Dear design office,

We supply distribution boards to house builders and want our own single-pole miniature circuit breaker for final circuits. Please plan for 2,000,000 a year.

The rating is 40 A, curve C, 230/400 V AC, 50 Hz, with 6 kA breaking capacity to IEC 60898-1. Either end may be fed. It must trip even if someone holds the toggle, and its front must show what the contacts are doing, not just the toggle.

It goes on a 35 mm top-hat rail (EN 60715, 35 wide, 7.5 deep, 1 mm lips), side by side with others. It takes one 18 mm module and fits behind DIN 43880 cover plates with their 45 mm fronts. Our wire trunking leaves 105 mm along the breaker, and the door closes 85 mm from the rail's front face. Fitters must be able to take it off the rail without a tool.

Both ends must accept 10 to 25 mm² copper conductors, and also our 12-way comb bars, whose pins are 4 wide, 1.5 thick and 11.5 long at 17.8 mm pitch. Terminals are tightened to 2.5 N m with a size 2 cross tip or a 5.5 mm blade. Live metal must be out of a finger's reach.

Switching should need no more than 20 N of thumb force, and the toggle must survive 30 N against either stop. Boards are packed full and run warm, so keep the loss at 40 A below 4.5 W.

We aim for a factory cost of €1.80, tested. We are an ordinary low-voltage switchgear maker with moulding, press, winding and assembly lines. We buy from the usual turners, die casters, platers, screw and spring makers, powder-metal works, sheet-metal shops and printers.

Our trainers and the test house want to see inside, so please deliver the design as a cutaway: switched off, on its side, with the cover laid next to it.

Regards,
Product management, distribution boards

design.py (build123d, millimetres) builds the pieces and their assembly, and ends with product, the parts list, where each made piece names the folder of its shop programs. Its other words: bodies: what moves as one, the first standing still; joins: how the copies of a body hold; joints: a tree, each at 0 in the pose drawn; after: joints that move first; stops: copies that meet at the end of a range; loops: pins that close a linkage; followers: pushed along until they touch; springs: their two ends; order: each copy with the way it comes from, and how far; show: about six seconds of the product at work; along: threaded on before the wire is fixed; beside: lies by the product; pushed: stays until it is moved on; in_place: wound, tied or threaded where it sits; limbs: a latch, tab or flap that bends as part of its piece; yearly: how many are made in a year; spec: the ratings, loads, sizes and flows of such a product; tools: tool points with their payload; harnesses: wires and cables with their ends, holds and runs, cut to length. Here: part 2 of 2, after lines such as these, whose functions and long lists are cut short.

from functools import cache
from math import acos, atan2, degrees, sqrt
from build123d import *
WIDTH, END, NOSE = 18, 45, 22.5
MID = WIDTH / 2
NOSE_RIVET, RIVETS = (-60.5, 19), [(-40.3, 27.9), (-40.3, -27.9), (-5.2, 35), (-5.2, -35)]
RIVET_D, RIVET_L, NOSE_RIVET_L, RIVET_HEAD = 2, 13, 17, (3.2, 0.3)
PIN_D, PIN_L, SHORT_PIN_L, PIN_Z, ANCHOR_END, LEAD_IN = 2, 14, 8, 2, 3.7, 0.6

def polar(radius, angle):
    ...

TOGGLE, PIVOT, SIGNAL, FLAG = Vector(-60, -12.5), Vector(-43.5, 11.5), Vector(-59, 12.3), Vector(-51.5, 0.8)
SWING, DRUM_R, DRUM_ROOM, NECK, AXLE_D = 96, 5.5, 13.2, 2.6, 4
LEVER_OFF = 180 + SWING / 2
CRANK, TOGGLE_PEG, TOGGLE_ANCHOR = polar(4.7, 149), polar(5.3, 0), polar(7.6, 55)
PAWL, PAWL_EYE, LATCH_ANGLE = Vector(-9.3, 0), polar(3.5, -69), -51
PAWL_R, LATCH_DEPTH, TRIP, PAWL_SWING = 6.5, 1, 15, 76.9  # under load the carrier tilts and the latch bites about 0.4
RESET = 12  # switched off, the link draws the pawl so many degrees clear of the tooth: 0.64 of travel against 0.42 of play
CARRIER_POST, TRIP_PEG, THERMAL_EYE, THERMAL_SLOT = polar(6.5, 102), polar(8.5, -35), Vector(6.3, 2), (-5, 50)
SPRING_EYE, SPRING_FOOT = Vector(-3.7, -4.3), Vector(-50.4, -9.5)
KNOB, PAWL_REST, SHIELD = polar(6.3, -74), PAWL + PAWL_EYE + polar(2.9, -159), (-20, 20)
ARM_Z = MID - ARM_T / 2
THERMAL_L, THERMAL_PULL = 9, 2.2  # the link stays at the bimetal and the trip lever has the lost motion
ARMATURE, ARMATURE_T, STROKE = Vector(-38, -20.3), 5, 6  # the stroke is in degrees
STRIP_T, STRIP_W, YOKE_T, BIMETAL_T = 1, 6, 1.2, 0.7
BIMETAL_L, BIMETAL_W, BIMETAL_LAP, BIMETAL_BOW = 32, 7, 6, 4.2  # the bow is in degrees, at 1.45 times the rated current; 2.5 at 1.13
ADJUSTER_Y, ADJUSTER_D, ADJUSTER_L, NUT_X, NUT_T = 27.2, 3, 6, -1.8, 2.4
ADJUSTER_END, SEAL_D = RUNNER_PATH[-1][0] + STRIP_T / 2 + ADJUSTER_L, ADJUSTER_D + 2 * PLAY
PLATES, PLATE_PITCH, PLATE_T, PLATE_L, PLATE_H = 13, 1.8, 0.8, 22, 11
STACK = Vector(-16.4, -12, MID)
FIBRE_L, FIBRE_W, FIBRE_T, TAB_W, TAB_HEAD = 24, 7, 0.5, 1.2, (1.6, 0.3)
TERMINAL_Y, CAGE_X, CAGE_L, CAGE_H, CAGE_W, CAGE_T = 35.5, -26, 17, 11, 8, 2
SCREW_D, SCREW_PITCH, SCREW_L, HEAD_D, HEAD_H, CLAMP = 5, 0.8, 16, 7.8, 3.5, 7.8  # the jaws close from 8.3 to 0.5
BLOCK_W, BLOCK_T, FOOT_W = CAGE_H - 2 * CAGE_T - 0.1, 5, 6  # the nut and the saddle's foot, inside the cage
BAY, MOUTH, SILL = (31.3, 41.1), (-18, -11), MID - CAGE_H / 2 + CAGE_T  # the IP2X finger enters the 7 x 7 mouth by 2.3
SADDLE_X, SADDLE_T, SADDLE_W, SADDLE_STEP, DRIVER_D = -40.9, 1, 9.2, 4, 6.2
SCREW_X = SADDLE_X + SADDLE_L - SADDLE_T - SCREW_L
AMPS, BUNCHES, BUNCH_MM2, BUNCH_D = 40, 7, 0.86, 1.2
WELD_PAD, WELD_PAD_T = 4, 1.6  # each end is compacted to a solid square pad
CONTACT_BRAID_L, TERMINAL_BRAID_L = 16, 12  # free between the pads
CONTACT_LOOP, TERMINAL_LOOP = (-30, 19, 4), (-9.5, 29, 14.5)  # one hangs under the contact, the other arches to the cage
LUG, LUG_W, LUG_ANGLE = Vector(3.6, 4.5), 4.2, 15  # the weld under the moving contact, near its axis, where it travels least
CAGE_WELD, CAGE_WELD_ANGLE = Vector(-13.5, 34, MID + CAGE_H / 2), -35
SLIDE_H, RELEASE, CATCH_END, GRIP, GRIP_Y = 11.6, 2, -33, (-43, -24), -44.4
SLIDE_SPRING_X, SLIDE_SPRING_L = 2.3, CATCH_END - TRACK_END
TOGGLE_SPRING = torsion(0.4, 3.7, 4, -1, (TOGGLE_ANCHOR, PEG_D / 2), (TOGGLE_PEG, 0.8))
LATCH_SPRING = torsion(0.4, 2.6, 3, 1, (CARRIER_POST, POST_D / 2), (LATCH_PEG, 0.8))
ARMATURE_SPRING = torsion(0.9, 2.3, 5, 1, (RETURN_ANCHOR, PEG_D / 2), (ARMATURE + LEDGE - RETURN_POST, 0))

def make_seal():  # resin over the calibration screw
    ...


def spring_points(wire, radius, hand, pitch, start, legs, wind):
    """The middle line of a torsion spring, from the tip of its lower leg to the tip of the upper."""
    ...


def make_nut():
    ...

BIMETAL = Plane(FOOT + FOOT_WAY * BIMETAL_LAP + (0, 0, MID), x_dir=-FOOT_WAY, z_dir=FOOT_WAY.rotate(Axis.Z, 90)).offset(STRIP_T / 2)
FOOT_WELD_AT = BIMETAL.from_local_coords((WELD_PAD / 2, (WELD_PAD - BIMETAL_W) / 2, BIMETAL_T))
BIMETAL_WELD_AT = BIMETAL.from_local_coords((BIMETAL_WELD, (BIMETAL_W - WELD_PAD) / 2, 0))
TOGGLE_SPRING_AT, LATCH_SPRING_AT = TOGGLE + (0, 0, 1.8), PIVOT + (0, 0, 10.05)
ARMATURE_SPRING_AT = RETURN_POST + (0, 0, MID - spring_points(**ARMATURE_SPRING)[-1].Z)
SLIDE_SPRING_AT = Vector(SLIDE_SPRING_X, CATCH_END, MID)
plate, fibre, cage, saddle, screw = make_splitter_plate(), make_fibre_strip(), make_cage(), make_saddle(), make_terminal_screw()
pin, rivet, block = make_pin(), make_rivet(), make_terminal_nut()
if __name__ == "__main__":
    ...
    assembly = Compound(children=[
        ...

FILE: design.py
        Location((ADJUSTER_END, ADJUSTER_Y, MID), (0, 90, 0)) * make_seal(),  # Seal-1
        Location((NUT_X, ADJUSTER_Y, MID), (0, 90, 0)) * make_nut(),  # Nut-1
        *[Location(STACK + ((k - PLATES // 2) * PLATE_PITCH - PLATE_T / 2, 0)) * Location(Plane.YZ) * plate for k in range(PLATES)],  # Splitter plate
        *[Location(STACK + (0, 0, z)) * fibre for z in (-PLATE_H / 2, PLATE_H / 2 - FIBRE_T)],  # Fibre strip
        *[Location((CAGE_X, side * TERMINAL_Y, MID)) * cage for side in (-1, 1)],  # Cage
        *[Location((CAGE_X, side * TERMINAL_Y, MID), (0, 90, 0)) * block for side in (-1, 1)],  # Terminal nut
        *[Location((SADDLE_X, side * TERMINAL_Y, MID), (90 - 90 * side, 0, 0)) * saddle for side in (-1, 1)],  # Saddle
        *[Location((SCREW_X, side * TERMINAL_Y, MID), (0, -90, 0)) * screw for side in (-1, 1)],  # Terminal screw
    ])

UP, DOWN = [0, 0, 1], [0, 0, -1]
PLATE_COPIES = [f"Splitter plate-{k + 1}" for k in range(PLATES)]
RIVET_COPIES = [f"Rivet-{k + 1}" for k in range(len(RIVETS))] + ["Long rivet-1"]
MADE = {
    "Base": ("melamine", "#cfcfca plastic"),
    "Cover": ("melamine", "#cfcfca plastic"),
    "Window": ("PC V0", "clear"),
    "Seal": ("cast epoxy", "dark grey plastic"),
    "Rail slide": ("PA6 V0", "#5b707c plastic"),
    "Toggle": ("PA6-GF30 V0", "#55a9a5 plastic"),
    "Carrier": ("PEI", "#c29a52 plastic"),
    "Trip lever": ("PEI", "#c29a52 plastic"),
    "Pawl": ("PBT-GF30 V0", "white plastic"),
    "Signal lever": ("PBT-GF30 V0", "black plastic"),
    "Flag": ("PA6 V0", "#f02814 plastic"),
    "Link": ("stainless steel 304", "stainless steel"),
    "Thermal link": ("stainless steel 304", "stainless steel"),
    "Toggle spring": ("stainless spring steel 301", "stainless steel"),
    "Latch spring": ("stainless spring steel 301", "stainless steel"),
    "Armature spring": ("spring steel", "copper"),
    "Opening spring": ("spring steel", "blackened steel"),
    "Slide spring": ("spring steel", "blackened steel"),
    "Moving contact": ("copper ETP", "silver"),
    "Fixed contact": ("copper ETP", "copper"),
    "Contact tip": ("silver contact AgSnO2", "silver"),
    "Coil": ("copper ETP", "#5c1a22 paint"),
    "Yoke": ("steel DC01", "copper"),
    "Armature": ("sintered steel", "copper"),
    "Pole": ("sintered steel", "copper"),
    "Arc runner": ("steel DC01", "copper"),
    "Bimetal": ("bimetal strip steel", "steel"),  # grade TB 1435: it bows 14.8e-6 a kelvin, and has 0.35 ohm mm2/m and 22 W/mK
    "Splitter plate": ("steel DC01", "copper"),
    "Fibre strip": ("vulcanised fibre", "#4f6b5c plastic"),
    "Cage": ("copper CuCr1Zr", "copper"),
    "Terminal nut": ("cold-heading steel C10C", "copper"),
    "Saddle": ("steel DC01", "zinc steel"),
    "Terminal screw": ("bolt steel 23MnB4", "zinc steel"),
}
PIECES = {name: {"folder": name.lower().replace(" ", "_"), "material": material, "finish": finish} for name, (material, finish) in MADE.items()}
PIECES["Splitter plate"]["set"] = PIECES["Cage"]["set"] = True
PIECES["Terminal nut"]["threads"] = [{"male": False, "d": SCREW_D, "pitch": SCREW_PITCH, "from": [0, 0, 0], "to": [0, 0, BLOCK_T]}]
PIECES["Terminal screw"]["threads"] = [{"male": True, "d": SCREW_D, "pitch": SCREW_PITCH, "from": [0, 0, -1.5], "to": [0, 0, -SCREW_L]}]


def hinge(name, on, at, z, axis=UP, **more):
    return {"name": name, "type": "hinge", "on": on, "moves": name, "at": at + (0, 0, z), "axis": axis, **more}


def slide(name, at, axis, **more):
    return {"name": name, "type": "slide", "on": "case", "moves": name, "at": at, "axis": axis, **more}


def legs(copy, sizes, at, low, high):
    points = spring_points(**sizes)
    return {"copy": copy, "from": [low, at + points[0]], "to": [high, at + points[-1]]}


def pose(seconds, toggle, pawl, **more):
    return {"move": {"toggle": toggle, "pawl": pawl, **more}, "seconds": seconds}


def lay(*copies, way=UP):
    return {"put": list(copies), "from": way, "travel": 25}


def weld(on, middle, normal, out):
    """A braid's pad, resistance-welded flat on a face; on the bimetal a foil of silver braze lies under it."""
    normal, out = Vector(normal), Vector(out)
    return {"on": on, "by": "weld", "at": middle + normal * WELD_PAD_T / 2 + out * (WELD_PAD / 2 - 1), "out": out,
            "row": normal.cross(out), "pitch": (WELD_PAD - WELD_PAD_T) / (BUNCHES - 1)}


def braid(name, net, length, loop, **ends):
    """One rope with no jacket, listed bunch by bunch; orange is the colour of the bare copper."""
    start, end = ends
    return {"name": name, "after": "Bimetal-1", "ends": ends, "runs": [{"via": [start, length, loop, end], "cover": "twisted"}],
            "cables": [{"kind": f"1x{BUNCH_MM2} flex bare copper bunch, orange", "d": BUNCH_D, "from": start, "to": end,
                        "cores": [[net, str(k + 1), str(k + 1), "orange", round(AMPS / BUNCHES, 2)]]} for k in range(BUNCHES)]}


product = {
    "name": "Miniature circuit breaker, 1 pole, C40",
    "yearly": 2000000,
    "pieces": {
        **PIECES,
        **{name: {"bought": f"tubular rivet DIN 7340 {RIVET_D} x {length}", "material": "brass C260", "finish": "brass", "grams": 0.2}
           for name, length in (("Rivet", RIVET_L), ("Long rivet", NOSE_RIVET_L))},
        "Short pin": {"bought": f"ISO2338 {PIN_D}x{SHORT_PIN_L}"},
        "Pin": {"bought": f"ISO2338 {PIN_D}x{PIN_L}"},
        "Calibration screw": {"bought": f"ISO4026 M{ADJUSTER_D}x{ADJUSTER_L}"},
        "Nut": {"bought": f"ISO4032 M{ADJUSTER_D}"},
    },
    "bodies": {
        "case": ["Base-1"], "toggle": ["Toggle-1"], "link": ["Link-1"], "carrier": ["Carrier-1", "Pin-2"], "contact": ["Moving contact-1"],
        "pawl": ["Pawl-1"], "trip": ["Trip lever-1"], "thermal link": ["Thermal link-1"], "armature": ["Armature-1"],
        "signal": ["Signal lever-1"], "flag": ["Flag-1"], "catch": ["Rail slide-1"],
        "screw 1": ["Terminal screw-1"], "screw 2": ["Terminal screw-2"], "saddle 1": ["Saddle-1"], "saddle 2": ["Saddle-2"],
    },
    "joins": [  # weld is a resistance weld; solder is a resistance braze with silver filler, not soft solder
        ["Contact tip-1", "Fixed contact-1", "solder"], ["Yoke-1", "Fixed contact-1", "solder"], ["Coil-1", "Fixed contact-1", "weld"],
        ["Coil-1", "Cage-1", "weld"], ["Bimetal-1", "Arc runner-1", "weld"],
        *[[f"Cage-{n}", f"Terminal nut-{n}", how] for n in (1, 2) for how in ("stake", "solder")],
        ["Carrier-1", "Pin-2", "overmould"], ["Calibration screw-1", "Nut-1", "glue"],  # the thread is locked once it is set
        ["Seal-1", "Base-1", "glue"], ["Pole-1", "Yoke-1", "solder"],
        # These lie loose in their seats until the cover shuts them in
        *[[copy, "Base-1", "rests"] for copy in ("Pin-1", "Pin-3", "Short pin-1", "Window-1", *PLATE_COPIES[::PLATES - 1])],
        *[[plate, strip, "stake"] for plate in PLATE_COPIES for strip in ("Fibre strip-1", "Fibre strip-2")],
    ],
    "joints": [
        hinge("toggle", "case", TOGGLE, 6, DOWN, range=[0, SWING], after={"pawl": 0}),
        hinge("link", "toggle", TOGGLE + CRANK, 12, lifts_off=True),
        hinge("carrier", "case", PIVOT, 6, DOWN),
        hinge("contact", "carrier", PIVOT + PAWL, MID, range=[0, 8.5]),
        hinge("pawl", "carrier", PIVOT + PAWL, 13, range=[0, PAWL_SWING], after={"toggle": SWING, "armature": STROKE}, holds_by=["Pawl-1", "Trip lever-1"]),
        hinge("trip", "carrier", PIVOT, 13, range=[0, TRIP]),
        slide("thermal link", PIVOT + THERMAL_EYE + (0, THERMAL_L, 4), [0, 1, 0], range=[0, THERMAL_PULL], lifts_off=True),
        hinge("armature", "case", ARMATURE, MID, DOWN, range=[0, STROKE], after={"toggle": SWING}),
        hinge("signal", "case", SIGNAL, 5),
        hinge("flag", "case", FLAG, 2.5),
        # Only the catch moves this way; the straps flex and the grip slides to the front in its grooves
        slide("catch", SLIDE_SPRING_AT, [0, -1, 0], range=[0, RELEASE], lifts_off=True),
        *[{"name": f"screw {n}", "type": "screw", "on": "case", "moves": f"screw {n}", "at": [CAGE_X, y, MID], "axis": [1, 0, 0],
           "pitch": SCREW_PITCH, "range": [0, 360 * CLAMP / SCREW_PITCH]} for n, y in ((1, -TERMINAL_Y), (2, TERMINAL_Y))],
        *[slide(f"saddle {n}", [CAGE_X, y, MID], [1, 0, 0], range=[0, CLAMP]) for n, y in ((1, -TERMINAL_Y), (2, TERMINAL_Y))],
    ],
    "stops": [{"joint": "toggle", "at": 0, "between": ["Toggle-1", "Base-1"]}, {"joint": "toggle", "at": SWING, "between": ["Toggle-1", "Base-1"]},
              {"joint": "armature", "at": 0, "between": ["Armature-1", "Base-1"]}, {"joint": "armature", "at": STROKE, "between": ["Armature-1", "Pole-1"]},
              {"joint": "catch", "at": 0, "between": ["Rail slide-1", "Base-1"]}, {"joint": "catch", "at": RELEASE, "between": ["Rail slide-1", "Base-1"]}],
    "loops": [
        {"between": ["pawl", "link"], "at": PIVOT + PAWL + PAWL_EYE + (0, 0, 13), "axis": UP},
        {"between": ["signal", "carrier"], "type": "slot", "at": PIVOT + PAWL + (0, 0, 3), "axis": UP, "along": (PIVOT + PAWL - SIGNAL).normalized()},
        {"between": ["flag", "signal"], "type": "slot", "at": SIGNAL + KNOB + (0, 0, 3), "axis": UP, "along": (SIGNAL + KNOB - FLAG).normalized()},
    ],
    "followers": [
        {"joint": "contact", "between": ["Moving contact-1", "Contact tip-1"], "toward": -1},
        {"joint": "thermal link", "between": ["Thermal link-1", "bimetal"], "toward": -1},
        {"joint": "trip", "between": ["Trip lever-1", "Armature-1", "Thermal link-1", "Pawl-1"], "toward": -1},
        *[{"joint": f"saddle {n}", "between": [f"Saddle-{n}", f"Terminal screw-{n}"], "pushed": True} for n in (1, 2)],
    ],
    "springs": [
        # The opening spring pulls 9 N when off and 21 N when on, and also gives the contact force, about 4 N
        {"copy": "Opening spring-1", "from": ["case", SPRING_FOOT + (0, 0, MID)], "to": ["contact", PIVOT + SPRING_EYE + (0, 0, MID)]},
        {"copy": "Slide spring-1", "from": ["catch", SLIDE_SPRING_AT], "to": ["case", SLIDE_SPRING_AT - (0, SLIDE_SPRING_L)]},
        legs("Toggle spring-1", TOGGLE_SPRING, TOGGLE_SPRING_AT, "case", "toggle"),
        legs("Latch spring-1", LATCH_SPRING, LATCH_SPRING_AT, "carrier", "trip"),
        legs("Armature spring-1", ARMATURE_SPRING, ARMATURE_SPRING_AT, "case", "armature"),
    ],
    "harnesses": [  # in series: far cage, terminal braid, bimetal, contact braid, contacts, coil, near cage
        braid("Terminal braid", "LINE", TERMINAL_BRAID_L, TERMINAL_LOOP, foot=weld("Bimetal-1", FOOT_WELD_AT, BIMETAL.z_dir, UP),
              cage={**weld("Cage-2", CAGE_WELD, UP, polar(1, CAGE_WELD_ANGLE)), "after": "@cage 2"}),
        braid("Contact braid", "CONTACT", CONTACT_BRAID_L, CONTACT_LOOP, strip=weld("bimetal", BIMETAL_WELD_AT, -BIMETAL.z_dir, DOWN),
              lug={**weld("Moving contact-1", PIVOT + LUG + (0, 0, ARM_Z), DOWN, polar(1, LUG_ANGLE)), "after": "Moving contact-1"}),
    ],
    "order": [
        {"group": "coil", "steps": [{"put": ["Coil-1"]}, {"put": ["Armature-1"], "path": [[0.85, 0, 0], [0, 30, 0]]}]},
        *[{"group": f"cage {n}", "steps": [{"put": [f"Cage-{n}"]}, lay(f"Terminal nut-{n}", way=[-1, 0, 0])]} for n in (1, 2)],
        {"group": "magnetic", "steps": [{"put": ["Fixed contact-1"]}, lay("Contact tip-1", way=[0, 1, 0]), lay("Yoke-1"), lay("Pole-1"),
                                        {"put": ["@coil"], "path": [[0, -3.5, 0], [0, 0, 25]]}, lay("@cage 1", way=DOWN),
                                        lay("Terminal screw-1", way=[-1, 0, 0]), lay("Saddle-1", way=[0, -1, 0])]},
        # The braids are welded in a jig, away from all plastics; the group then goes in as one, its contact onto the carrier
        {"group": "thermal", "steps": [{"put": ["Arc runner-1"]}, lay("Bimetal-1"), lay("@cage 2", way=DOWN), lay("Moving contact-1"),
                                       lay("Terminal screw-2", way=[-1, 0, 0]), lay("Saddle-2", way=[0, 1, 0])]},
        {"group": "stack", "steps": [{"put": ["Fibre strip-1"]}, lay(*PLATE_COPIES), lay("Fibre strip-2")]},
        {"group": "adjuster", "steps": [{"put": ["Nut-1"]}, lay("Calibration screw-1", way=[1, 0, 0])]},
        {"group": "carrier", "steps": [{"put": ["Carrier-1"]}, lay("Pin-2")]},  # they leave the mould as one
        {"group": "toggle", "steps": [{"put": ["Toggle-1"]}, lay("Toggle spring-1", way=DOWN)]},
        {"group": "trip", "steps": [{"put": ["Trip lever-1"]}, lay("Latch spring-1", way=DOWN)]},
        {"put": ["Base-1"]}, lay("Pin-1", "Pin-3", "Short pin-1"), lay("@magnetic"),
        lay("Armature spring-1", "Window-1", "Flag-1"), lay("Signal lever-1"), lay("@carrier"), lay("@thermal"), lay("@adjuster"), lay("@stack"),
        lay("Opening spring-1"), lay("Pawl-1"), lay("@toggle"), lay("@trip"), lay("Link-1", "Thermal link-1"),
        {"group": "slide", "steps": [{"put": ["Rail slide-1"]}, lay("Slide spring-1", way=[0, -1, 0])]}, lay("@slide"),
        # Laid aside here; in use the cover is riveted on and keeps all that rests or lifts off in the open case
        lay(*RIVET_COPIES), lay("Cover-1"), {"put": ["Seal-1"], "in_place": "poured"},
    ],
    "beside": ["Cover-1", *RIVET_COPIES],
    "spec": {"volts": 230, "amps": AMPS, "hz": 50, "ka": 6, "bil_kv": 4, "watts_lost": 3.6, "cooling": "AN", "ip": "IP20", "grams": 130,
             "mates": [["Base-1", "DIN foot"], *[[f"Cage-{n}", "comb terminal", [sum(MOUTH) / 2, side * END, MID], [0, side, 0]]
                                                 for n, side in ((1, -1), (2, 1))]],
             "swap": {"pull": [-1, 0, 0], "grip": "Rail slide-1", "release": "catch", "live": False, "tools": False},
             "work": [{"drive": "toggle", "by": "finger", "out": "carrier", "travel": 30}],
             "loads": [{"on": "Toggle-1", "newtons": 30, "way": polar(1, LEVER_OFF + 90), "at": TOGGLE + polar(11, LEVER_OFF) + (0, 0, MID)}]},
    # Heat bows the whole free length of the bimetal
    "limbs": [{"name": "bimetal", "of": "Bimetal-1", "box": [[BIMETAL_LAP + 0.5, -BIMETAL_W, -1], [BIMETAL_L + 1, BIMETAL_W, 2]],
               "at": BIMETAL.from_local_coords((BIMETAL_LAP + 0.5, 0, BIMETAL_T / 2)), "axis": DOWN, "range": [0, BIMETAL_BOW]}],
    "show": [
        pose(0.9, SWING, RESET), pose(0.3, SWING, RESET, armature=STROKE), pose(0.4, SWING, PAWL_SWING), pose(0.8, 0, 0, armature=0),
        pose(0.9, SWING, RESET), pose(0.7, SWING, RESET, bimetal=BIMETAL_BOW), pose(0.4, SWING, PAWL_SWING), pose(0.8, 0, 0, bimetal=0),
    ],
}
